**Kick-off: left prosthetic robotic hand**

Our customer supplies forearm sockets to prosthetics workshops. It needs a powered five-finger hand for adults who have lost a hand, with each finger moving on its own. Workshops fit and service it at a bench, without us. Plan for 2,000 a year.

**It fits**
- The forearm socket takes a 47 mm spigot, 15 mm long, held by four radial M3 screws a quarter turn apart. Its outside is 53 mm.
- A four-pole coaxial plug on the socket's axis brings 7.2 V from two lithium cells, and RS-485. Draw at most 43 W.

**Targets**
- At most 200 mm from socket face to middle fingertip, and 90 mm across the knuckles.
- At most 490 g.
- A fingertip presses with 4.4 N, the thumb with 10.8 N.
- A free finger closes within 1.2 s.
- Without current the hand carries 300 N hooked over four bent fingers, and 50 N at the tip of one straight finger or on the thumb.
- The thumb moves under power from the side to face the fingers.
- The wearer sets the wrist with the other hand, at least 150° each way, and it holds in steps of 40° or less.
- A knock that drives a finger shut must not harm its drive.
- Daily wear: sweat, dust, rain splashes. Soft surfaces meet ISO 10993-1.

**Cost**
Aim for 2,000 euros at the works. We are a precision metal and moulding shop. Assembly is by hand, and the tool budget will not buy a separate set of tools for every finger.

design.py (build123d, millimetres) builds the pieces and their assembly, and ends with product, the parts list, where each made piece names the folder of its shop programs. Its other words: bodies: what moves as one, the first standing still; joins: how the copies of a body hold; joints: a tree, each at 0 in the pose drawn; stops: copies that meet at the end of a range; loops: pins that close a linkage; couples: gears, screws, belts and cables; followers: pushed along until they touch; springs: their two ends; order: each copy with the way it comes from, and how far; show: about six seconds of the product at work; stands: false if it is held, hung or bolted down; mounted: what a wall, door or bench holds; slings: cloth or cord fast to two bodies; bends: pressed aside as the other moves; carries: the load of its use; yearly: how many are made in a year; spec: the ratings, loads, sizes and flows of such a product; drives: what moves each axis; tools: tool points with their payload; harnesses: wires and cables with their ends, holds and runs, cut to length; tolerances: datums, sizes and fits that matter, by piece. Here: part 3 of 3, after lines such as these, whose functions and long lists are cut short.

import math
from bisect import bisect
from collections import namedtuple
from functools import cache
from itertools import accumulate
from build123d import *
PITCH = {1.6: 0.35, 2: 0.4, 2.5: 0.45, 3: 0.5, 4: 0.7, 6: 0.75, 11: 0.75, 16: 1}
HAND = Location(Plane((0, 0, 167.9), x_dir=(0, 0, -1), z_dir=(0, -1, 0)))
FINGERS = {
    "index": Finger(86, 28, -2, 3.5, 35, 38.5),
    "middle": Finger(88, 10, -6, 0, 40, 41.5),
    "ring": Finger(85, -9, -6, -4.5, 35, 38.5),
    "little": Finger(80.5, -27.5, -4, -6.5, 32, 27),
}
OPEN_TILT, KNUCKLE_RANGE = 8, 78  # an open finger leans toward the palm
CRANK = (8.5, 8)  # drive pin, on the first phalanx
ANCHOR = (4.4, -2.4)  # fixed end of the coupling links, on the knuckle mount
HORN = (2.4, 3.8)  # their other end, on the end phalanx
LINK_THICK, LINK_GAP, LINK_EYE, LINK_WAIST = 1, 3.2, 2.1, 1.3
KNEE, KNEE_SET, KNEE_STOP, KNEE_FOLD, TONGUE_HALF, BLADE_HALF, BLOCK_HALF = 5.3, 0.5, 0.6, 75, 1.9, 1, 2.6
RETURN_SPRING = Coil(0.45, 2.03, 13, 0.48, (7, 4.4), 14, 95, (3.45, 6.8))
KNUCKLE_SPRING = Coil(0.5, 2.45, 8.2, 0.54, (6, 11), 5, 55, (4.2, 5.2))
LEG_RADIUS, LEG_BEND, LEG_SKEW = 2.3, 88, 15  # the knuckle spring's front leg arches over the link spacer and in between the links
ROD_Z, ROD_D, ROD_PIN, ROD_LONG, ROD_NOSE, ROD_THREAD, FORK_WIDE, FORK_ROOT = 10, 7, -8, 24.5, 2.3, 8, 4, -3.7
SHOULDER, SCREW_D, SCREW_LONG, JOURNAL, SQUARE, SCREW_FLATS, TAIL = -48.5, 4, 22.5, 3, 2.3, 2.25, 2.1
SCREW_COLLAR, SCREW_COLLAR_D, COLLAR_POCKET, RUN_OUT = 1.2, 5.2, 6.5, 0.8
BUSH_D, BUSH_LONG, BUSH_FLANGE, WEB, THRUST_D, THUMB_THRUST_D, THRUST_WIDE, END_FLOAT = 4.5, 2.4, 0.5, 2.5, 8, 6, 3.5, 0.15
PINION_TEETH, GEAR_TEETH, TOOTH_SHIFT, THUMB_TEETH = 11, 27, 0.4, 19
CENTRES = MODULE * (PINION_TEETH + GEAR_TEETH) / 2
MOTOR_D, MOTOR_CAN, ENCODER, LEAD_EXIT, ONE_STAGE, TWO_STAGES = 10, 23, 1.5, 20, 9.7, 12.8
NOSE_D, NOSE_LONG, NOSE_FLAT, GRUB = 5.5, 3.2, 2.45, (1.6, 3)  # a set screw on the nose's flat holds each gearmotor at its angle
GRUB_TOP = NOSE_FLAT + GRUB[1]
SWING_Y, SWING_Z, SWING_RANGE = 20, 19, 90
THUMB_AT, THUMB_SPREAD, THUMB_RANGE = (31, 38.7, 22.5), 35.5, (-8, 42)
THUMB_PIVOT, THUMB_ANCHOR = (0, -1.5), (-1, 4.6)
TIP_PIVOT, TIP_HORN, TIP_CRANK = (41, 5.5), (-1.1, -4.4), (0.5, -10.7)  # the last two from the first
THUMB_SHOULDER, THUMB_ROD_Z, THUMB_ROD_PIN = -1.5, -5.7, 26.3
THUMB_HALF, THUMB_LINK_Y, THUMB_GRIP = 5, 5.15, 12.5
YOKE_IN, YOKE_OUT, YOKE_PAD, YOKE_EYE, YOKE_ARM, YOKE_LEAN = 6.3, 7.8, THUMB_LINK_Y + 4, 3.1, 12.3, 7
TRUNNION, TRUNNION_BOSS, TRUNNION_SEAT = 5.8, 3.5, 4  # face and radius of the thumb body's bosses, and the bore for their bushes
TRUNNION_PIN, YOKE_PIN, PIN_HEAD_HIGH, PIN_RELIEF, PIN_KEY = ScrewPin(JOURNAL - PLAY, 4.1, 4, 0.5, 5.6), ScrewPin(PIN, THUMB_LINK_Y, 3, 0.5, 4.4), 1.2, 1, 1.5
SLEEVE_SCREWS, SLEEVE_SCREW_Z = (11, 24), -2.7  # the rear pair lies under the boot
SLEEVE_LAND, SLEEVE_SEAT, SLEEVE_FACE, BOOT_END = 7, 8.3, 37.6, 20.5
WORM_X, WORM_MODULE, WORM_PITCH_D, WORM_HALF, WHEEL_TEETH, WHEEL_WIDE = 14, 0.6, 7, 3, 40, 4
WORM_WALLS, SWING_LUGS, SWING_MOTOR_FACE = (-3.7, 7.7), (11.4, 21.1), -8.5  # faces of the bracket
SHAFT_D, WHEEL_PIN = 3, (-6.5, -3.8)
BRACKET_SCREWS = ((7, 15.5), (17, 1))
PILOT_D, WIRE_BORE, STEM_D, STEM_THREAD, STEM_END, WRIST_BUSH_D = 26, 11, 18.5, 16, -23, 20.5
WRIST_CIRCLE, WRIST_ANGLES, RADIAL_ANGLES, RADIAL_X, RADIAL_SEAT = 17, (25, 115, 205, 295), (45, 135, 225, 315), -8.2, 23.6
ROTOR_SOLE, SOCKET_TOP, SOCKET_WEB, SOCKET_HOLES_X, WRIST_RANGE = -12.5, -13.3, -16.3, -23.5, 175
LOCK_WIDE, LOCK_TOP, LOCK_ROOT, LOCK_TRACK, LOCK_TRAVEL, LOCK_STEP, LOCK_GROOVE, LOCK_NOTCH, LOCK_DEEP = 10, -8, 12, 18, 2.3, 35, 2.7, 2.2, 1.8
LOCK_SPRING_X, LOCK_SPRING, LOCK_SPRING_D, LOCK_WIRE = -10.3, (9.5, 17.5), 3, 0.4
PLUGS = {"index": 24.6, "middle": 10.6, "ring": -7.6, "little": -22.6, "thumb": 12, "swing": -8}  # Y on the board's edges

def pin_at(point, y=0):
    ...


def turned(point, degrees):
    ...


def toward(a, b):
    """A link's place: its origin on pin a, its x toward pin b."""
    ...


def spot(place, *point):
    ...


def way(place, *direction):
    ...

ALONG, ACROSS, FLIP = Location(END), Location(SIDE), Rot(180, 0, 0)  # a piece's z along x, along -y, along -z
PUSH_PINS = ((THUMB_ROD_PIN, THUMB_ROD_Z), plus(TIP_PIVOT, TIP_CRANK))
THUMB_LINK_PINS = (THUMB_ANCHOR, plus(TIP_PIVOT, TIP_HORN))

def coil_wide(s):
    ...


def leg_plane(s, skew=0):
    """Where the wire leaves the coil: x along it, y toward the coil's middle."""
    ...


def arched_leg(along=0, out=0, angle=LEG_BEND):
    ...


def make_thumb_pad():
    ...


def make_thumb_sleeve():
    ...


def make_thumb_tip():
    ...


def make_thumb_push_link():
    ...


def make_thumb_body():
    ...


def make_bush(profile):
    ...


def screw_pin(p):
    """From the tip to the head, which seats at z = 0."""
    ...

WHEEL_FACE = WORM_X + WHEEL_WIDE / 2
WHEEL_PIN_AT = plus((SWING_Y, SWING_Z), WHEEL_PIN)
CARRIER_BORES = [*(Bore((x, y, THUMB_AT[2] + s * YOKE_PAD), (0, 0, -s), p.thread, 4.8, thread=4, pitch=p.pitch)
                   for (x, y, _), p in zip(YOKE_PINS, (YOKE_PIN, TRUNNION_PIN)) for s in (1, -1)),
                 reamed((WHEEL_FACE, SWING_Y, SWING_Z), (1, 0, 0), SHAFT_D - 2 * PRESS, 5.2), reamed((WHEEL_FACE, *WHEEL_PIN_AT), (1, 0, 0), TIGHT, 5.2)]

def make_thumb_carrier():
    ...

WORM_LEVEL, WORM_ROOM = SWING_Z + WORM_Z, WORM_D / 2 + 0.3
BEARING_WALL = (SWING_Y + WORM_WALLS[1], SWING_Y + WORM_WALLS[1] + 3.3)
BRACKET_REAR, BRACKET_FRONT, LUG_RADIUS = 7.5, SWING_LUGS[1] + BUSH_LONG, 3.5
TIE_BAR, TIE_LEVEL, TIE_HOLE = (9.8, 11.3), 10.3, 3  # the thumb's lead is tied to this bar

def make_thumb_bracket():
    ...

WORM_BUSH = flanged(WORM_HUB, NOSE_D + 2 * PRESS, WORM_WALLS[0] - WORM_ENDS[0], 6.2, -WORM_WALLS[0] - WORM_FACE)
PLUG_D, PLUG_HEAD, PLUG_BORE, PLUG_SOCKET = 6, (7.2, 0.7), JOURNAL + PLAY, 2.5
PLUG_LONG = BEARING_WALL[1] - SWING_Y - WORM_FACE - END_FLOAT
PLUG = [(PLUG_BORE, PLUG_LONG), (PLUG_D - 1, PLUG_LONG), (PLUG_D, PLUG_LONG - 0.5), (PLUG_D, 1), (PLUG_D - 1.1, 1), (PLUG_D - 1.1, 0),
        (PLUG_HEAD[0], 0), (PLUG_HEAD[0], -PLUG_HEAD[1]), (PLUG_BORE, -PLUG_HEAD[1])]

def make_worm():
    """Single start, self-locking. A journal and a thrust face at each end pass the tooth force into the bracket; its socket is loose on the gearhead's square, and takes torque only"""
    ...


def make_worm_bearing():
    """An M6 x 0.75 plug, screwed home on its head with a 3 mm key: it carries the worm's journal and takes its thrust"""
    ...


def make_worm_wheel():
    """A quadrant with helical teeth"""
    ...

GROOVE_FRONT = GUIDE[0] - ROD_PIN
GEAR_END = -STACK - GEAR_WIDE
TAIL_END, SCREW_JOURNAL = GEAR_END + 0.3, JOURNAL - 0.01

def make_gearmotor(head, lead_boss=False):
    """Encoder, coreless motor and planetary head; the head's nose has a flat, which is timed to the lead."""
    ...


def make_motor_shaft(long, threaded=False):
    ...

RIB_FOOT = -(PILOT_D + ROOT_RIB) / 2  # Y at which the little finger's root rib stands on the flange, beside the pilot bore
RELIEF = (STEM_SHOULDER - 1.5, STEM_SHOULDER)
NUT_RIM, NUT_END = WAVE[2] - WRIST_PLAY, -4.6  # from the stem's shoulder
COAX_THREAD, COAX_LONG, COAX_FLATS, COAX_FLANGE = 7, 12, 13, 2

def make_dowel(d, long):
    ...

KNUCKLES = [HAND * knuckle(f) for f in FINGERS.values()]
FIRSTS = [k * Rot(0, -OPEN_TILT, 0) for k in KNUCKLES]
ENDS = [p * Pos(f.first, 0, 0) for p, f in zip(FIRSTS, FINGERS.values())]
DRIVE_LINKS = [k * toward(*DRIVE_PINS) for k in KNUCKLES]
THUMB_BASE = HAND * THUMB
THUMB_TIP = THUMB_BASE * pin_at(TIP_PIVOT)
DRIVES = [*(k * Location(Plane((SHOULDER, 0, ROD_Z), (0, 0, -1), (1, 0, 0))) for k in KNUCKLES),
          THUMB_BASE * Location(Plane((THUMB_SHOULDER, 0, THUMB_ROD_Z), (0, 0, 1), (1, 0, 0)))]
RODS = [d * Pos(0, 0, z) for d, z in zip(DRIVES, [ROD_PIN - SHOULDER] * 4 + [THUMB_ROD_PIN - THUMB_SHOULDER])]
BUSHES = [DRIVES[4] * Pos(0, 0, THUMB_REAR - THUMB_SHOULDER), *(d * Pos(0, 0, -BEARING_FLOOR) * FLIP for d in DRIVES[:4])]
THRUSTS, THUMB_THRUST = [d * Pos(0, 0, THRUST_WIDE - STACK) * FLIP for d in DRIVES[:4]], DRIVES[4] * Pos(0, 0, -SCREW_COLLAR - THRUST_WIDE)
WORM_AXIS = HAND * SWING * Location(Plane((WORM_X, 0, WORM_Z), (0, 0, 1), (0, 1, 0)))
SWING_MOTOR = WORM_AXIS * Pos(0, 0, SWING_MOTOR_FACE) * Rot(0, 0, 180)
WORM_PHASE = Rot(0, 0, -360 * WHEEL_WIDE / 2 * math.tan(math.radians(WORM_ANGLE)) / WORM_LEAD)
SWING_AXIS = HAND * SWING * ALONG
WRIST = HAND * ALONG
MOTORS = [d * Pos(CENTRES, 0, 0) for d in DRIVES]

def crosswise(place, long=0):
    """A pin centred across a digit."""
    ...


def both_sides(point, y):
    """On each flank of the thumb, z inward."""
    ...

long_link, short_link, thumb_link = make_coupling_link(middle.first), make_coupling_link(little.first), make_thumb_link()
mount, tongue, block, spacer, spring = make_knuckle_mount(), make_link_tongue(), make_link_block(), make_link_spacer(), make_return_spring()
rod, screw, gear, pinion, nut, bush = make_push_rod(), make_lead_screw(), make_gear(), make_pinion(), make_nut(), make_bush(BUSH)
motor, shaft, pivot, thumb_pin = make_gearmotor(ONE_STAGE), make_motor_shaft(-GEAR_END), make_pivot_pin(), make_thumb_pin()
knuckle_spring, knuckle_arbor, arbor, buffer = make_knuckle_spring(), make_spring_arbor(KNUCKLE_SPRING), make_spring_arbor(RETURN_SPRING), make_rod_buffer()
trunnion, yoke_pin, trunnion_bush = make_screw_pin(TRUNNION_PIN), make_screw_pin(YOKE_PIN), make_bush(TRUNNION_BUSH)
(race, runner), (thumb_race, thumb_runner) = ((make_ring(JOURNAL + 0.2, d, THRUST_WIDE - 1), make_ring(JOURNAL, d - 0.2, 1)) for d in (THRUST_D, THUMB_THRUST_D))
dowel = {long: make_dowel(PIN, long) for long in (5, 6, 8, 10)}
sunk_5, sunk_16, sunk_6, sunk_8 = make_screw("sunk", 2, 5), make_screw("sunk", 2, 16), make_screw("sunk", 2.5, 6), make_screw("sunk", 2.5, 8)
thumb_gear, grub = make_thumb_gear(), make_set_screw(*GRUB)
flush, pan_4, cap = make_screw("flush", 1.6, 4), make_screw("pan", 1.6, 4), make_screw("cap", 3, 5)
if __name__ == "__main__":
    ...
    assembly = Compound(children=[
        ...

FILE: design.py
        *[crosswise(k, KNUCKLE_SPRING.arbor[1]) * knuckle_arbor for k in KNUCKLES],  # Knuckle spring arbor
        *[crosswise(p) * pivot for p in KNUCKLES + ENDS],  # Pivot pin
        *[crosswise(k * pin_at(ANCHOR), 8) * dowel[8] for k in KNUCKLES],  # Anchor pin
        *[crosswise(p * pin_at(HORN), 8) * dowel[8] for p in ENDS],  # Horn pin
        *[crosswise(p * pin_at(CRANK), 10) * dowel[10] for p in FIRSTS],  # Drive pin
        *[crosswise(p * Pos(KNEE, 0, KNEE_SET), 5) * dowel[5] for p in DRIVE_LINKS],  # Fold pin
        *[p * tongue for p in DRIVE_LINKS],  # Link tongue
        *[p * block for p in DRIVE_LINKS],  # Link block
        *[p * rod for p in RODS],  # Push rod
        *[p * Pos(0, 0, GROOVE_FRONT) * buffer for p in RODS[:4]],  # Rod buffer
        *[crosswise(p, 6) * dowel[6] for p in RODS],  # Rod pin
        *[d * screw for d in DRIVES],  # Lead screw
        *[d * Pos(0, 0, GEAR_END) * gear for d in DRIVES[:4]],  # Screw gear
        *[p * Pos(0, 0, GEAR_END) * thumb_gear for p in (DRIVES[4], MOTORS[4])],  # Thumb gear
        *[d * Pos(0, 0, GEAR_END) * FLIP * nut for d in (*DRIVES, MOTORS[4])],  # Gear nut
        *[m * Pos(0, 0, GEAR_END) * pinion for m in MOTORS[:4]],  # Pinion
        *[p * race for p in THRUSTS],  # Thrust bearing seat
        *[p * Pos(0, 0, THRUST_WIDE - 1) * runner for p in THRUSTS],  # Thrust bearing runner
        THUMB_THRUST * thumb_race,  # Thumb thrust bearing seat-1
        THUMB_THRUST * Pos(0, 0, THRUST_WIDE - 1) * thumb_runner,  # Thumb thrust bearing runner-1
        *[m * FLIP * motor for m in MOTORS[:4]],  # Gearmotor
        *[m * FLIP * shaft for m in MOTORS[:4]],  # Gearmotor shaft
        MOTORS[4] * FLIP * make_gearmotor(TWO_STAGES, lead_boss=True),  # Thumb gearmotor-1
        MOTORS[4] * FLIP * make_motor_shaft(-GEAR_END, threaded=True),  # Thumb gearmotor shaft-1
        THUMB_BASE * make_thumb_body(),  # Thumb body-1
        THUMB_BASE * make_thumb_sleeve(),  # Thumb sleeve-1
        *[THUMB_BASE * Pos(x, 0, SLEEVE_SCREW_Z) * Rot(a, 0, 0) * Pos(0, 0, SLEEVE_SEAT) * flush for x in SLEEVE_SCREWS for a in (-90, 90)],  # Sleeve screw
        THUMB_TIP * make_thumb_tip(),  # Thumb tip-1
        THUMB_TIP * make_thumb_pad(),  # Thumb pad-1
        *[crosswise(THUMB_TIP * pin_at(p)) * thumb_pin for p in ((0, 0), TIP_CRANK, TIP_HORN)],  # Thumb pin
        THUMB_BASE * toward(*PUSH_PINS) * make_thumb_push_link(),  # Thumb push link-1
        *[THUMB_BASE * toward(*THUMB_LINK_PINS) * FLIP * ACROSS * Pos(0, 0, z) * thumb_link for z in (-THUMB_LINK_Y - LINK_THICK, THUMB_LINK_Y)],  # Thumb coupling link
        *[p * trunnion_bush for p in both_sides(THUMB_PIVOT, TRUNNION)],  # Trunnion bush

        *[p * trunnion for p in both_sides(THUMB_PIVOT, YOKE_PAD)],  # Trunnion pin
        *[p * yoke_pin for p in both_sides(THUMB_ANCHOR, YOKE_PAD)],  # Yoke pin
        HAND * make_thumb_carrier(),  # Thumb carrier-1
        HAND * make_thumb_bracket(),  # Thumb bracket-1
        *[WRIST * Pos(y, z, 0) * FLIP * sunk_8 for y, z in BRACKET_SCREWS],  # Bracket screw
        *[p * bush for p in (SWING_AXIS * Pos(0, 0, SWING_LUGS[0]) * FLIP, SWING_AXIS * Pos(0, 0, SWING_LUGS[1]), *BUSHES)],  # Swing bush
        SWING_AXIS * Pos(0, 0, BRACKET_REAR) * make_dowel(SHAFT_D, 16),  # Swing shaft-1
        SWING_AXIS * Pos(0, 0, WHEEL_FACE - WHEEL_WIDE) * make_worm_wheel(),  # Worm wheel-1
        WRIST * Pos(*WHEEL_PIN_AT, WHEEL_FACE - WHEEL_WIDE) * dowel[8],  # Wheel pin-1
        WORM_AXIS * WORM_PHASE * make_worm(),  # Worm-1
        WORM_AXIS * Pos(0, 0, WORM_WALLS[0]) * FLIP * make_bush(WORM_BUSH),  # Worm bush-1
        WORM_AXIS * Pos(0, 0, BEARING_WALL[1] - SWING_Y) * FLIP * make_worm_bearing(),  # Worm bearing-1
        SWING_MOTOR * make_gearmotor(TWO_STAGES),  # Swing gearmotor-1
        SWING_MOTOR * WORM_PHASE * make_motor_shaft(6.2),  # Swing gearmotor shaft-1
        *[m * Pos(GRUB_TOP, 0, NOSE_LONG / 2) * ALONG * grub for m in (*(m * FLIP for m in MOTORS), SWING_MOTOR)],  # Motor screw
    ])


# ---------------------------------------------------------------- product

def copies(piece, *numbers):
    return [f"{piece}-{n}" for n in numbers]


def hinge(name, on, moves, place, axis=(0, -1, 0), **more):
    return {"name": name, "type": "hinge", "on": on, "moves": moves, "at": spot(place, 0, 0, 0), "axis": way(place, *axis), **more}


def loop(a, b, place):
    return {"between": [a, b], "at": spot(place, 0, 0, 0), "axis": way(place, 0, -1, 0)}


def put(what, place=None, direction=(0, 0, 1), travel=20):
    return {"put": [what] if isinstance(what, str) else what, **({"from": way(place, *direction), "travel": travel} if place else {})}


def lead_in(what, place, *moves):
    return {**put(what), "path": [way(place, *move) for move in moves]}


BACKWARD, FORWARD, SIDEWAYS, DOWN = (-1, 0, 0), (1, 0, 0), (0, 1, 0), (0, 0, -1)
GREEN, STEEL, SATIN = "#949884 rubber", "stainless steel", "#c9c4ba aluminium"
# The castings come from the foundry in temper T6, the 301 is full hard, and the finger springs are of drawn wire of 1800 MPa, stress relieved.
MADE = {
    ("stainless steel 420", STEEL): [*(f"{size} {part} phalanx" for size in ("Finger", "Middle finger", "Little finger") for part in ("first", "end")),
                                     "Knuckle mount", "Link tongue", "Link block", "Thumb sleeve", "Thumb tip", "Thumb push link", "Thumb carrier", "Thumb bracket", "Lock button",
                                     "Trunnion pin", "Yoke pin"],
    ("stainless steel 304", STEEL): ["Pivot pin", "Thumb pin", "Lock spring", "Lead screw"],
    ("stainless steel 303", STEEL): ["Pinion", "Worm"],
    ("stainless spring steel 301", STEEL): ["Return spring", "Knuckle spring", "Finger coupling link", "Middle finger coupling link", "Little finger coupling link", "Thumb coupling link"],
    ("phosphor bronze", "bronze"): ["Push rod", "Worm wheel", "Swing bush", "Link spacer", "Worm bush", "Worm bearing", "Trunnion bush"],
    ("brass C360", "brass"): ["Thumb gear"],
    ("aluminium 7075-T6", "#55534e aluminium"): ["Screw gear"],
    ("aluminium A356", SATIN): ["Palm frame", "Palm shell", "Thumb body"],
    ("aluminium 6061-T6", SATIN): ["Wrist collar", "Wrist rotor", "Socket ring", "Ring nut"],
    ("acetal (POM)", "white plastic"): ["Wrist bush", "Friction washer"],
    ("acetal (POM)", "black plastic"): ["Return spring arbor", "Knuckle spring arbor"],
    ("PC-ABS", "#e4e6ec plastic"): ["Back cover"],
    ("silicone", GREEN): ["Palm skin"],
    ("silicone", "#a6aa9c rubber"): ["Finger pad", "Middle finger pad", "Little finger pad", "Thumb pad"],
    ("TPU", "#62675a rubber"): ["Mode button", "Rod buffer"],
    ("FR4", "green plastic"): ["Main board"],
}
GEARMOTOR = "suppressed coreless DC motor 10 x 23 mm, 6 V, 1 A stall, with planetary gearhead {}:1, magnetic encoder, 5.5 mm nose with a flat and {} shaft"
DOWEL = "hardened stainless dowel pin ISO 8734 "
BOUGHT = {
    DOWEL + "2x5": ["Fold pin"], DOWEL + "2x6": ["Lock pin", "Rod pin"], DOWEL + "2x8": ["Anchor pin", "Horn pin", "Wheel pin"],
    DOWEL + "2x10": ["Drive pin"], DOWEL + "3x16": ["Swing shaft"], "ISO4762 M3x5": ["Collar screw"], "ISO10642 M2.5x6": ["Flange screw"],
    "ISO10642 M2.5x8": ["Bracket screw"], "ISO10642 M2x5": ["Mount screw", "Tail screw"], "ISO10642 M2x16": ["Shell screw"], "ISO7045 M1.6x4": ["Board screw", "Tab screw"],
    "stainless countersunk screw ISO 7046 M1.6x4": ["Sleeve screw"], "ISO4026 M1.6x3": ["Motor screw"], "TAPPING 2.2x9.5": ["Cover screw"], "ISO4032 M2": ["Gear nut"],
    "thrust ball bearing F3-8M, 3 x 8 x 3.5": ["Thrust bearing seat", "Thrust bearing runner"],
    "thrust ball bearing F3-6M, 3 x 6 x 3.5": ["Thumb thrust bearing seat", "Thumb thrust bearing runner"],
    "wave spring washer 19 x 25 x 0.25, stainless, free height 1.6, 40 N at 0.5": ["Wave spring"], "coaxial wrist socket, 4 poles, 8 A, with leads": ["Wrist connector"],
    GEARMOTOR.format(4, "long"): ["Gearmotor", "Gearmotor shaft"], GEARMOTOR.format(16, "long threaded"): ["Thumb gearmotor", "Thumb gearmotor shaft"],
    GEARMOTOR.format(20, "short"): ["Swing gearmotor", "Swing gearmotor shaft"],
}
pieces = {name: {"folder": name.lower().replace(" ", "_"), "material": material, "finish": finish} for (material, finish), names in MADE.items() for name in names}
pieces |= {name: {"bought": sold_as} for sold_as, names in BOUGHT.items() for name in names}
for name, grams in (("Gearmotor", 11), ("Thumb gearmotor", 12), ("Swing gearmotor", 12)):
    pieces[name] |= {"grams": grams, "finish": STEEL}
    pieces[name + " shaft"] |= {"grams": 0.7, "finish": STEEL}
for name, male, d, z0, z1 in (("Lead screw", True, SCREW_D, RUN_OUT, SCREW_LONG), ("Lead screw", True, 2, GEAR_END - TAIL, TAIL_END),
                              ("Push rod", False, SCREW_D, RUN_OUT - ROD_LONG, ROD_THREAD - ROD_LONG), ("Worm bearing", True, PLUG_D, PLUG[3][1], PLUG_LONG),
                              ("Wrist rotor", True, STEM_THREAD, STEM_END, RELIEF[0]), ("Wrist rotor", False, WIRE_BORE, STEM_END, LOCK_TOP), ("Ring nut", False, STEM_THREAD, NUT_END, 0),
                              ("Wrist connector", True, WIRE_BORE, 0, COAX_THREAD), ("Sleeve screw", True, 1.6, -4, -1), ("Thumb gearmotor shaft", True, 2, -TAIL_END, TAIL - GEAR_END)):
    pieces[name].setdefault("threads", []).append({"male": male, "d": d, "pitch": PITCH[d], "from": [0, 0, z0], "to": [0, 0, z1]})
pieces["Thumb bracket"]["threads"] = [{"male": False, "d": PLUG_D, "pitch": PITCH[PLUG_D], "from": [WORM_X, BEARING_WALL[0], WORM_LEVEL], "to": [WORM_X, BEARING_WALL[1], WORM_LEVEL]}]
pieces["Thumb carrier"]["threads"] = [{"male": False, "d": b.d, "pitch": b.pitch, "from": b.at, "to": Vector(b.at) + Vector(b.along) * (YOKE_PAD - YOKE_IN)} for b in CARRIER_BORES if b.thread]
for name, p in (("Trunnion pin", TRUNNION_PIN), ("Yoke pin", YOKE_PIN)):
    pieces[name]["threads"] = [{"male": True, "d": p.thread, "pitch": p.pitch, "from": [0, 0, PIN_RELIEF], "to": [0, 0, screw_pin(p)[3][1]]}]
pieces["Sleeve screw"] |= {"material": "stainless steel 304", "finish": STEEL}
for name in (name for sold_as, names in BOUGHT.items() if sold_as.startswith((DOWEL, "thrust")) for name in names):
    pieces[name] |= {"material": "stainless steel 420", "finish": STEEL}
pieces["Wrist connector"] |= {"grams": 3, "material": "PBT-GF30", "finish": "black plastic"}
pieces["Collar screw"]["finish"] = pieces["Cover screw"]["finish"] = "blackened steel"
pieces["Pivot pin"]["set"] = pieces["Thumb pin"]["set"] = pieces["Return spring"]["flexible"] = pieces["Knuckle spring"]["flexible"] = True
pieces["Wave spring"] |= {"material": "stainless spring steel 301", "finish": STEEL, "flexible": True}

bodies = {
    "socket": ["Socket ring-1", "Wrist bush-1"],
    "palm": [*(f"{name}-1" for name in ("Palm frame", "Wrist rotor", "Friction washer", "Wave spring", "Ring nut", "Wrist connector", "Lock spring", "Wrist collar", "Palm shell", "Palm skin",
                                        "Back cover", "Mode button", "Main board", "Tail screw", "Cover screw", "Thumb bracket", "Worm bush", "Worm bearing", "Swing gearmotor")),
             *(f"{name}-{n + 1}" for name, count in (("Collar screw", 4), ("Flange screw", 4), ("Board screw", 4), ("Tab screw", 3), ("Shell screw", 2), ("Mount screw", 8), ("Bracket screw", 2),
                                                     ("Swing bush", 2), ("Knuckle mount", 4), ("Anchor pin", 4), ("Link spacer", 4)) for n in range(count)), "Motor screw-6"],
    "lock": ["Lock button-1", "Lock pin-1"],
    "thumb carrier": ["Thumb carrier-1", "Worm wheel-1", "Wheel pin-1", "Swing shaft-1", *copies("Yoke pin", 1, 2), *copies("Trunnion pin", 1, 2)],
    "worm": ["Worm-1", "Swing gearmotor shaft-1"],
    "thumb": ["Thumb body-1", "Thumb sleeve-1", *copies("Sleeve screw", 1, 2, 3, 4), *copies("Trunnion bush", 1, 2)],
    "thumb tip": ["Thumb tip-1", "Thumb pad-1", *copies("Thumb pin", 1, 2, 3)],
    "thumb links": copies("Thumb coupling link", 1, 2),
    "thumb push link": ["Thumb push link-1", "Rod pin-5"],
}
# All metal threads but the lead screws' own have thread locker; screws, gears, worm and pins are greased.
# The wrist connector is tightened to 0.5 N m with a thread locker for plastics, while its leads are still free to turn.
joins = [["Wrist bush-1", "Socket ring-1", "press"], ["Lock pin-1", "Lock button-1", "press"],
         ["Mode button-1", "Back cover-1", "glue"], ["Palm skin-1", "Palm shell-1", "glue"], ["Palm skin-1", "Thumb sleeve-1", "press"],
         *([copy, "Thumb bracket-1", "press"] for copy in (*copies("Swing bush", 1, 2), "Worm bush-1")),
         *([copy, "Thumb carrier-1", "press"] for copy in ("Swing shaft-1", "Wheel pin-1")),
         *([copy, "Worm wheel-1", "press"] for copy in ("Swing shaft-1", "Wheel pin-1")), *([copy, "Thumb body-1", "press"] for copy in copies("Trunnion bush", 1, 2)),
         ["Thumb pad-1", "Thumb tip-1", "overmould"], *([copy, "Thumb tip-1", "stake"] for copy in copies("Thumb pin", 1, 2, 3))]
joints = [
    hinge("wrist", "socket", "palm", WRIST * Pos(0, 0, SOCKET_TOP), (0, 0, 1), range=[-WRIST_RANGE, WRIST_RANGE], after={"wrist lock": LOCK_TRAVEL}, holds_by=["Lock pin-1", "Socket ring-1"]),
    hinge("wrist lock", "palm", "lock", WRIST * Pos(LOCK_TRACK, 0, LOCK_SPRING_X), (-1, 0, 0), type="slide", range=[0, LOCK_TRAVEL]),
    hinge("thumb swing", "palm", "thumb carrier", SWING_AXIS * Pos(0, 0, WHEEL_FACE), (0, 0, 1), range=[0, SWING_RANGE]),
    hinge("swing rotor", "palm", "worm", WORM_AXIS, (0, 0, 1)),
    hinge("thumb flexion", "thumb carrier", "thumb", THUMB_BASE * pin_at(THUMB_PIVOT), range=THUMB_RANGE, after={"thumb swing": 45}),  # 31 degrees of it at the side
    hinge("thumb end joint", "thumb", "thumb tip", THUMB_TIP),
    hinge("thumb coupling", "thumb carrier", "thumb links", THUMB_BASE * pin_at(THUMB_ANCHOR)),
]
loops = [loop("thumb links", "thumb tip", THUMB_TIP * pin_at(TIP_HORN)), loop("thumb push link", "thumb tip", THUMB_TIP * pin_at(TIP_CRANK))]
couples = [{"follows": "swing rotor", "drive": "thumb swing", "ratio": -WHEEL_TEETH, "between": ["Worm-1", "Worm wheel-1"]}]
springs = [{"copy": "Lock spring-1", "from": ["palm", spot(WRIST, LOCK_SPRING[0], 0, LOCK_SPRING_X)], "to": ["lock", spot(WRIST, LOCK_SPRING[1], 0, LOCK_SPRING_X)]}]
# Motors give 2 mN m running and 4.9 mN m at their 1 A limit. With the greased screw at 35%, a finger's rod pulls 53 N running on a mean arm of 10.8 mm,
# and the thumb's pushes 79 N on 14.3 mm; the worm passes 33%. Screws and worm lock themselves, so there are no brakes.
# Each drive homes at 0.4 A by opening, which nothing in the hand can hinder: a finger's buffer on its guide, the thumb's lugs on the yoke, the carrier on the bracket's post.
# No rod reaches its screw's collar or run-out, and no link the screw's tip. At full speed and 1 A a buffer lands with 120 N at most, and undoing that takes up to 28 of the drive's 41 N mm.
drives = [{"joint": "thumb swing", "by": ["Swing gearmotor-1", "Swing gearmotor shaft-1"], "rated": 0.42, "peak": 1, "speed": 90},
          {"joint": "thumb flexion", "by": ["Thumb gearmotor-1", "Thumb gearmotor shaft-1"], "rated": 1.1, "peak": 2.7, "speed": 35}]
order, drive_steps = [], []

for n, (digit, on, place) in enumerate(zip([*FINGERS, "thumb"], ["palm"] * 4 + ["thumb"], DRIVES), 1):
    seat = "Palm frame-1" if n < 5 else "Thumb body-1"
    case, output = (f"Gearmotor-{n}", f"Gearmotor shaft-{n}") if n < 5 else ("Thumb gearmotor-1", "Thumb gearmotor shaft-1")
    bush = f"Swing bush-{n % 5 + 3}"
    races = [f"Thrust bearing {race}-{n}" if n < 5 else f"Thumb thrust bearing {race}-1" for race in ("seat", "runner")]
    small, large = (f"Pinion-{n}", f"Screw gear-{n}") if n < 5 else copies("Thumb gear", 2, 1)
    bodies[on] += [case, f"Motor screw-{n}", races[0], bush]
    bodies |= {f"{digit} rod": [f"Push rod-{n}"], f"{digit} rotor": [output, small],
               f"{digit} screw": [f"Lead screw-{n}", large, f"Gear nut-{n}", races[1]]}
    joins.append([bush, seat, "press"])
    joints += [hinge(f"{digit} rod", on, f"{digit} rod", place * Pos(0, 0, 20), (0, 0, 1), type="slide"),
               hinge(f"{digit} screw", on, f"{digit} screw", place, (0, 0, 1)),
               hinge(f"{digit} rotor", on, f"{digit} rotor", place * Pos(CENTRES, 0, 0), (0, 0, 1))]
    couples += [{"follows": f"{digit} screw", "drive": f"{digit} rod", "ratio": -360 / PITCH[SCREW_D], "between": [f"Lead screw-{n}", f"Push rod-{n}"]},
                {"follows": f"{digit} rotor", "drive": f"{digit} screw", "ratio": -GEAR_TEETH / PINION_TEETH if n < 5 else -1, "between": [small, large]}]
    front, rear = (put(bush, place, travel=70), races) if n < 5 else (put(races, place, travel=70), bush)
    drive_steps.append([front, put(f"Lead screw-{n}", place, travel=70), put([case, output], place, travel=70), put(f"Motor screw-{n}", place, FORWARD),
                        *(lead_in(what, place, (0, 0, -back), (-30, 0, 0) if n < 5 else (0, 0, -10)) for what, back in ((small, 6), (rear, 9), (large, 6), (f"Gear nut-{n}", 3)))])
bodies["thumb rotor"].append("Gear nut-6")
joints.append(hinge("thumb rod pin", "thumb rod", "thumb push link", THUMB_BASE * pin_at(PUSH_PINS[0])))

for n, ((digit, f), size, k) in enumerate(zip(FINGERS.items(), ("Finger", "Middle finger", "Finger", "Little finger"), (1, 1, 2, 1)), 1):
    base, near, far, drive_link = KNUCKLES[n - 1], FIRSTS[n - 1], ENDS[n - 1], DRIVE_LINKS[n - 1]
    phalanx, core, soft = (f"{size} {part}-{k}" for part in ("first phalanx", "end phalanx", "pad"))
    links, pivots = copies(f"{size} coupling link", 2 * k - 1, 2 * k), copies("Pivot pin", n, n + 4)
    coils = {name: [f"{name}-{n}", f"{name} arbor-{n}"] for name in ("Knuckle spring", "Return spring")}
    bodies[f"{digit} rod"].append(f"Rod buffer-{n}")
    bodies |= {f"{digit} first": [phalanx, *pivots, f"Drive pin-{n}", *coils["Knuckle spring"], *coils["Return spring"]], f"{digit} end": [core, soft, f"Horn pin-{n}"], f"{digit} links": links,
               f"{digit} tongue": [f"Link tongue-{n}", f"Rod pin-{n}"], f"{digit} block": [f"Link block-{n}", f"Fold pin-{n}"]}
    joins += [[soft, core, "overmould"], *([pin, phalanx, "stake"] for pin in pivots), [f"Pinion-{n}", f"Gearmotor shaft-{n}", "glue"], [f"Rod buffer-{n}", f"Push rod-{n}", "snap"],
              *([f"{pin} pin-{n}", host, "press"] for pin, host in (("Drive", phalanx), ("Horn", core), ("Anchor", f"Knuckle mount-{n}"), ("Rod", f"Link tongue-{n}"), ("Fold", f"Link block-{n}")))]
    joints += [hinge(f"{digit} knuckle", "palm", f"{digit} first", base, range=[0, KNUCKLE_RANGE]),
               hinge(f"{digit} middle joint", f"{digit} first", f"{digit} end", far),
               hinge(f"{digit} coupling", "palm", f"{digit} links", base * pin_at(ANCHOR)),
               hinge(f"{digit} rod pin", f"{digit} rod", f"{digit} tongue", drive_link),
               hinge(f"{digit} link fold", f"{digit} tongue", f"{digit} block", drive_link * Pos(KNEE, 0, KNEE_SET), (0, 1, 0), range=[0, KNEE_FOLD - 3])]
    loops += [loop(f"{digit} links", f"{digit} end", far * pin_at(HORN)), loop(f"{digit} block", f"{digit} first", near * pin_at(CRANK))]
    for name, s, place, rear, front, skew, tip in (("Return spring", RETURN_SPRING, far, f"{digit} first", f"{digit} end", 0, (RETURN_SPRING.legs[1], 0)),
                                                   ("Knuckle spring", KNUCKLE_SPRING, base, "palm", f"{digit} first", LEG_SKEW, arched_leg(KNUCKLE_SPRING.legs[1]))):
        coil = crosswise(place, coil_wide(s))
        springs.append({"copy": f"{name}-{n}", "from": [rear, spot(coil, *turned((-s.legs[0], -s.radius), s.lean), 0)], "to": [front, spot(coil * Location(leg_plane(s, skew)), *tip, 0)]})
        order.append({"group": f"{digit} {name.lower()}", "steps": [put(coils[name][0]), put(coils[name][1], base, SIDEWAYS)]})
    drives.append({"joint": f"{digit} knuckle", "by": [f"Gearmotor-{n}", f"Gearmotor shaft-{n}"], "rated": 0.57, "peak": 1.4, "speed": 78})
    order.append({"group": f"{digit} tip", "steps": [put(core), put(soft, far)]})  # the pad is moulded onto the primed phalanx
    order.append({"group": f"{digit} finger", "steps": [
        put(f"Knuckle mount-{n}"), put(links, base), put(f"Link spacer-{n}", base), put(f"Anchor pin-{n}", base, SIDEWAYS),
        put(f"@{digit} knuckle spring", base), put(phalanx, near, FORWARD, 50), put(pivots[0], base, SIDEWAYS), put(f"@{digit} return spring", far, FORWARD), put(f"@{digit} tip", far, FORWARD),
        put(f"Horn pin-{n}", far, SIDEWAYS), put(pivots[1], far, SIDEWAYS), put(f"Link block-{n}", base), put(f"Drive pin-{n}", base, SIDEWAYS),
        put(f"Link tongue-{n}", drive_link, BACKWARD), put(f"Fold pin-{n}", base, SIDEWAYS), put(f"Push rod-{n}", base, BACKWARD), put(f"Rod pin-{n}", base, SIDEWAYS)]})
joins.append(["Rod pin-5", "Thumb push link-1", "press"])

# Each rod is drawn in by turning its screw, and the nuts, the worm's bearing and the wrist socket are screwed in; the steps give their straight ways
order += [
    {"group": "thumb rod", "steps": [put("Push rod-5"), put("Thumb push link-1", THUMB_BASE, FORWARD), put("Rod pin-5", THUMB_BASE, (0, 1, 0))]},
    {"group": "thumb tip", "steps": [put("Thumb tip-1"), put("Thumb pad-1", THUMB_TIP)]},  # the pad is moulded on
    {"group": "thumb front", "steps": [
        put("Thumb sleeve-1"), put("@thumb tip", THUMB_BASE, FORWARD), put("Thumb pin-1", HAND), put("@thumb rod", THUMB_BASE, BACKWARD, 40), put("Thumb pin-2", HAND),
        put(copies("Thumb coupling link", 1, 2), THUMB_BASE * toward(*THUMB_LINK_PINS), BACKWARD, 40), put("Thumb pin-3", HAND)]},
    # For service the boot is rolled back; with the sleeve screws and yoke pins out, the riveted front runs off the screw as one, and bares motor and screw.
    {"group": "thumb", "steps": [
        put("Thumb body-1"), put("Trunnion bush-1", HAND), put("Trunnion bush-2", HAND, DOWN), *drive_steps[4], put("Gear nut-6", THUMB_BASE, BACKWARD),
        put("@thumb front", THUMB_BASE, FORWARD, 45), put(copies("Sleeve screw", 1, 3), HAND), put(copies("Sleeve screw", 2, 4), HAND, DOWN),
        put("Thumb carrier-1", THUMB_BASE, BACKWARD, 30), put(["Trunnion pin-1", "Yoke pin-1"], HAND), put(["Trunnion pin-2", "Yoke pin-2"], HAND, DOWN),
        put("Wheel pin-1", HAND, BACKWARD), put("Worm wheel-1", HAND, BACKWARD)]},
    {"group": "thumb module", "steps": [
        put("Thumb bracket-1"), lead_in("Swing bush-1", HAND, (4, 0, 0), (0, 0, 15)), lead_in("Swing bush-2", HAND, (-4, 0, 0), (0, 0, 15)),
        lead_in("Worm bush-1", HAND, (0, 3, 0), (0, 0, -15)), lead_in("Worm-1", HAND, (0, 2.1, 0), (0, 0, -15)), put("Worm bearing-1", WORM_AXIS),
        put(["Swing gearmotor-1", "Swing gearmotor shaft-1"], WORM_AXIS, DOWN), put("Motor screw-6", HAND, DOWN), put("@thumb", HAND, travel=30), put("Swing shaft-1", HAND, FORWARD)]},
    {"group": "wrist", "steps": [
        put("Wrist rotor-1"), put("Lock spring-1", WRIST, FORWARD), put("Lock button-1", WRIST, FORWARD), put("Lock pin-1", WRIST, DOWN),
        *(put(f"{name}-1", WRIST, DOWN) for name in ("Wrist bush", "Socket ring", "Friction washer", "Wave spring", "Ring nut", "Wrist connector"))]},
    {"group": "cover", "steps": [put("Back cover-1"), put("Mode button-1", HAND)]},
    put("Palm frame-1"), *(step for steps in drive_steps[:4] for step in steps),
    put("@thumb module", HAND, travel=40), put(copies("Bracket screw", 1, 2), WRIST, DOWN),
    put("Wrist collar-1", WRIST, DOWN), put(copies("Flange screw", 1, 2, 3, 4), WRIST, DOWN),
    put("@wrist", WRIST, DOWN), *(put(f"Collar screw-{n}", WRIST * Rot(0, 0, a), FORWARD) for n, a in enumerate(RADIAL_ANGLES, 1)),
    put("Main board-1", HAND, DOWN), put(copies("Board screw", 1, 2, 3, 4), HAND, DOWN),
    *(step for n, (digit, base) in enumerate(zip(FINGERS, KNUCKLES), 1)
      for step in (put(f"@{digit} finger", base, FORWARD, 45), put(copies("Mount screw", 2 * n - 1, 2 * n), HAND, DOWN), put(f"Rod buffer-{n}", base))),
    put("Palm shell-1", HAND, travel=60), put(copies("Tab screw", 1, 2, 3), HAND), put(copies("Shell screw", 1, 2), HAND, DOWN),
    # The skin is bonded only to the shell's rim and sides. Its hem is hooked under the rail, and its cuff is folded forward until the cover is screwed down.
    put("Palm skin-1", THUMB_BASE, FORWARD, 120),  # stretched on by hand over fingers and thumb
    put("@cover", HAND, DOWN, 30), put("Cover screw-1", HAND), put("Tail screw-1", HAND, DOWN),
]

# Rails: 7.2 V, 2.6 A running and 6 A stalled, from two cells and their switch in the forearm, through the wrist connector, J1, a 6.3 A fuse and
# a reverse-polarity switch; 3.3 V, 1 A, from U4 for the controller U5, the RS-485 link U6 and the encoders.
# Motors, 0.4 A running and limited to 1 A: index and middle on U1 (J2, J3), ring and little on U2 (J4, J5), thumb flexion and swing on U3 (J6, J7).
# The controller reads each shunt and encoder and cuts a stalled motor after 0.3 s, since the grip holds without current; its watchdog puts the bridges to sleep.
# Each encoder shares its motor's lead. There are no brakes; the forearm's switch cuts the drives, and the mode key puts them to sleep.
LEAD_CORES = (("{}_M1", 30, "red", 0.4), ("{}_M2", 30, "white", 0.4), ("GND", 32, "black", 0.01), ("+3V3", 32, "blue", 0.01), ("{}_ENC_A", 32, "green", 0.01), ("{}_ENC_B", 32, "yellow", 0.01))
WRIST_CORES = (("VBAT", "AWG20 silicone red", 2.6), ("GND", "AWG20 silicone black", 2.6), ("RS485_A", "AWG28 silicone yellow", 0.05), ("RS485_B", "AWG28 silicone green", 0.05))


def wire_place(place, at, direction, word="out"):
    return {"at": spot(place, *at), word: way(place, *direction)}


def motor_lead(digit, motor, exit_at, via, **holds):
    return {"name": f"{digit.capitalize()} drive lead", "after": "Board screw-1", "holds": holds, "runs": [["motor", *via, "plug"]],
            "ends": {"motor": {"on": motor, "by": "lead", "pitch": 0.8, **exit_at}, "plug": {"board": "Main board-1", "ref": f"J{list(PLUGS).index(digit) + 2}", "keyed": "length of the lead"}},
            "wires": [[net.format(digit.upper()), f"motor.{pin}", f"plug.{pin}", f"AWG{gauge} silicone {colour}", amps] for pin, (net, gauge, colour, amps) in enumerate(LEAD_CORES, 1)]}


FINGER_LEAD, THUMB_LEAD = SHOULDER + ONE_STAGE + LEAD_EXIT, (-4.7, 7.8)
harnesses = [
    *(motor_lead(digit, f"Gearmotor-{n}", {**wire_place(base, (FINGER_LEAD, 0, ROD_Z - CENTRES - MOTOR_D / 2), DOWN), "row": way(base, *SIDEWAYS)}, [long])
      for n, (digit, base, long) in enumerate(zip(FINGERS, KNUCKLES, (23, 23, 20, 17)), 1)),
    motor_lead("thumb", "Thumb gearmotor-1", {**wire_place(THUMB_BASE, (THUMB_SHOULDER + TWO_STAGES + LEAD_EXIT, *THUMB_LEAD), BACKWARD), "row": way(THUMB_BASE, 0, 0.6, 0.8), "pitch": 0.4},
               [23, "gearhead", 46, spot(HAND, 34, 25, 16.5), spot(HAND, 29, 12, 18), "bracket", 41, spot(HAND, 20, 9, -3), spot(HAND, 10, 11, -10)],
               gearhead={"by": "tape", "on": "Thumb gearmotor-1", **wire_place(THUMB_BASE, (9, *THUMB_LEAD), BACKWARD, "along")},
               bracket={"tie": "Thumb bracket-1", **wire_place(HAND, (BRACKET_FRONT - BUSH_LONG / 2, TIE_BAR[0] - 1.2, TIE_LEVEL), DOWN, "along")}),
    motor_lead("swing", "Swing gearmotor-1", {**wire_place(SWING_MOTOR, (MOTOR_D / 2, 0, -TWO_STAGES - LEAD_EXIT), FORWARD), "row": way(HAND, *FORWARD)},
               [38, spot(HAND, 11, -20, -3.5), spot(HAND, 8.5, RIB_FOOT, -0.5), spot(HAND, 9.5, -6.5, -5), spot(HAND, 9.5, -6.5, -12)]),
    {"name": "Wrist wires", "after": "Board screw-1", "runs": [["socket", 38, spot(HAND, 7, 2, -5), spot(HAND, 10.5, 2, -13), "board"]],
     "ends": {"socket": {"on": "Wrist connector-1", "by": "lead", "pitch": 2.2, "row": way(WRIST, *BACKWARD), **wire_place(WRIST, (0, 0, STEM_END + COAX_LONG), (0, 0, 1))},
              "board": {"board": "Main board-1", "ref": "J1", "out": way(HAND, *BACKWARD)}},
     "wires": [[net, f"socket.{pin}", f"board.{pin}", size, amps] for pin, (net, size, amps) in enumerate(WRIST_CORES, 1)]},
]

KNUCKLE_JOINTS = [f"{digit} knuckle" for digit in FINGERS]
product = {
    "name": "Five-finger prosthetic robot hand, left",
    "yearly": 2000,
    "pieces": pieces, "bodies": bodies, "joins": joins, "joints": joints, "loops": loops, "couples": couples,
    "springs": springs, "drives": drives, "order": order, "harnesses": harnesses,
    "slings": [["Palm skin-1", "palm", "thumb"]],
    "followers": [{"joint": f"{digit} link fold", "between": [f"Link block-{n}", f"Link tongue-{n}"], "toward": -1} for n, digit in enumerate(FINGERS, 1)],
    "bends": [["Palm skin-1", "Thumb carrier-1"]],
    "stops": [*({"joint": "wrist", "at": s * WRIST_RANGE, "between": ["Lock pin-1", "Socket ring-1"]} for s in (-1, 1)),
              *({"joint": "thumb swing", "at": end, "between": ["Thumb carrier-1", "Thumb bracket-1"]} for end in (0, SWING_RANGE)),
              *({"joint": joint, "at": end, "between": [f"Rod buffer-{n}", "Palm frame-1"]} for n, joint in enumerate(KNUCKLE_JOINTS, 1) for end in (0, KNUCKLE_RANGE)),
              {"joint": "thumb flexion", "at": THUMB_RANGE[0], "between": ["Thumb body-1", "Thumb carrier-1"]},
              {"joint": "wrist lock", "at": 0, "between": ["Lock pin-1", "Socket ring-1"]},
              {"joint": "wrist lock", "at": LOCK_TRAVEL, "between": ["Lock button-1", "Wrist rotor-1"]}],
    "tools": [*({"on": bodies[f"{digit} end"][1], "at": spot(p, f.end - 5.5, 0, f.end / 8 + 3), "payload_kg": 0.45} for (digit, f), p in zip(FINGERS.items(), ENDS)),
              {"on": "Thumb pad-1", "at": spot(THUMB_TIP, 20, 0, 0), "payload_kg": 1.1}],
    "show": [
        {"move": {"wrist lock": LOCK_TRAVEL}, "seconds": 0.2},
        {"move": {"wrist": LOCK_STEP, "thumb swing": 74}, "seconds": 0.9},
        {"move": {"wrist lock": 0, "index knuckle": 45, "thumb flexion": 6}, "seconds": 0.7},
        {"move": {"wrist lock": LOCK_TRAVEL, "index knuckle": 0, "thumb flexion": 0}, "seconds": 0.6},
        {"move": {"wrist": 0, "thumb swing": 0}, "seconds": 0.9},
        {"move": {"wrist lock": 0, **dict.fromkeys(KNUCKLE_JOINTS, KNUCKLE_RANGE)}, "seconds": 1},
        {"move": {"thumb flexion": 20}, "seconds": 0.6},
        {"move": {"thumb flexion": -8}, "seconds": 0.9},
        {"move": {"index knuckle": 0}, "seconds": 1},
        {"move": {**dict.fromkeys(KNUCKLE_JOINTS, 0), "thumb flexion": 0}, "seconds": 1},
    ],
    "stands": False, "mounted": ["Socket ring-1"],
    "carries": [{"on": [bodies[f"{digit} first"][0] for digit in FINGERS], "newtons": 300}],  # borne by bent fingers
    "tolerances": {"together": [["Thumb carrier", "Worm wheel"]]},
    "spec": {"grams": 490, "volts": 7.2, "watts": 43, "loads": [{"on": "Finger end phalanx-1", "newtons": 50, "way": way(ENDS[0], *DOWN)}]},
}
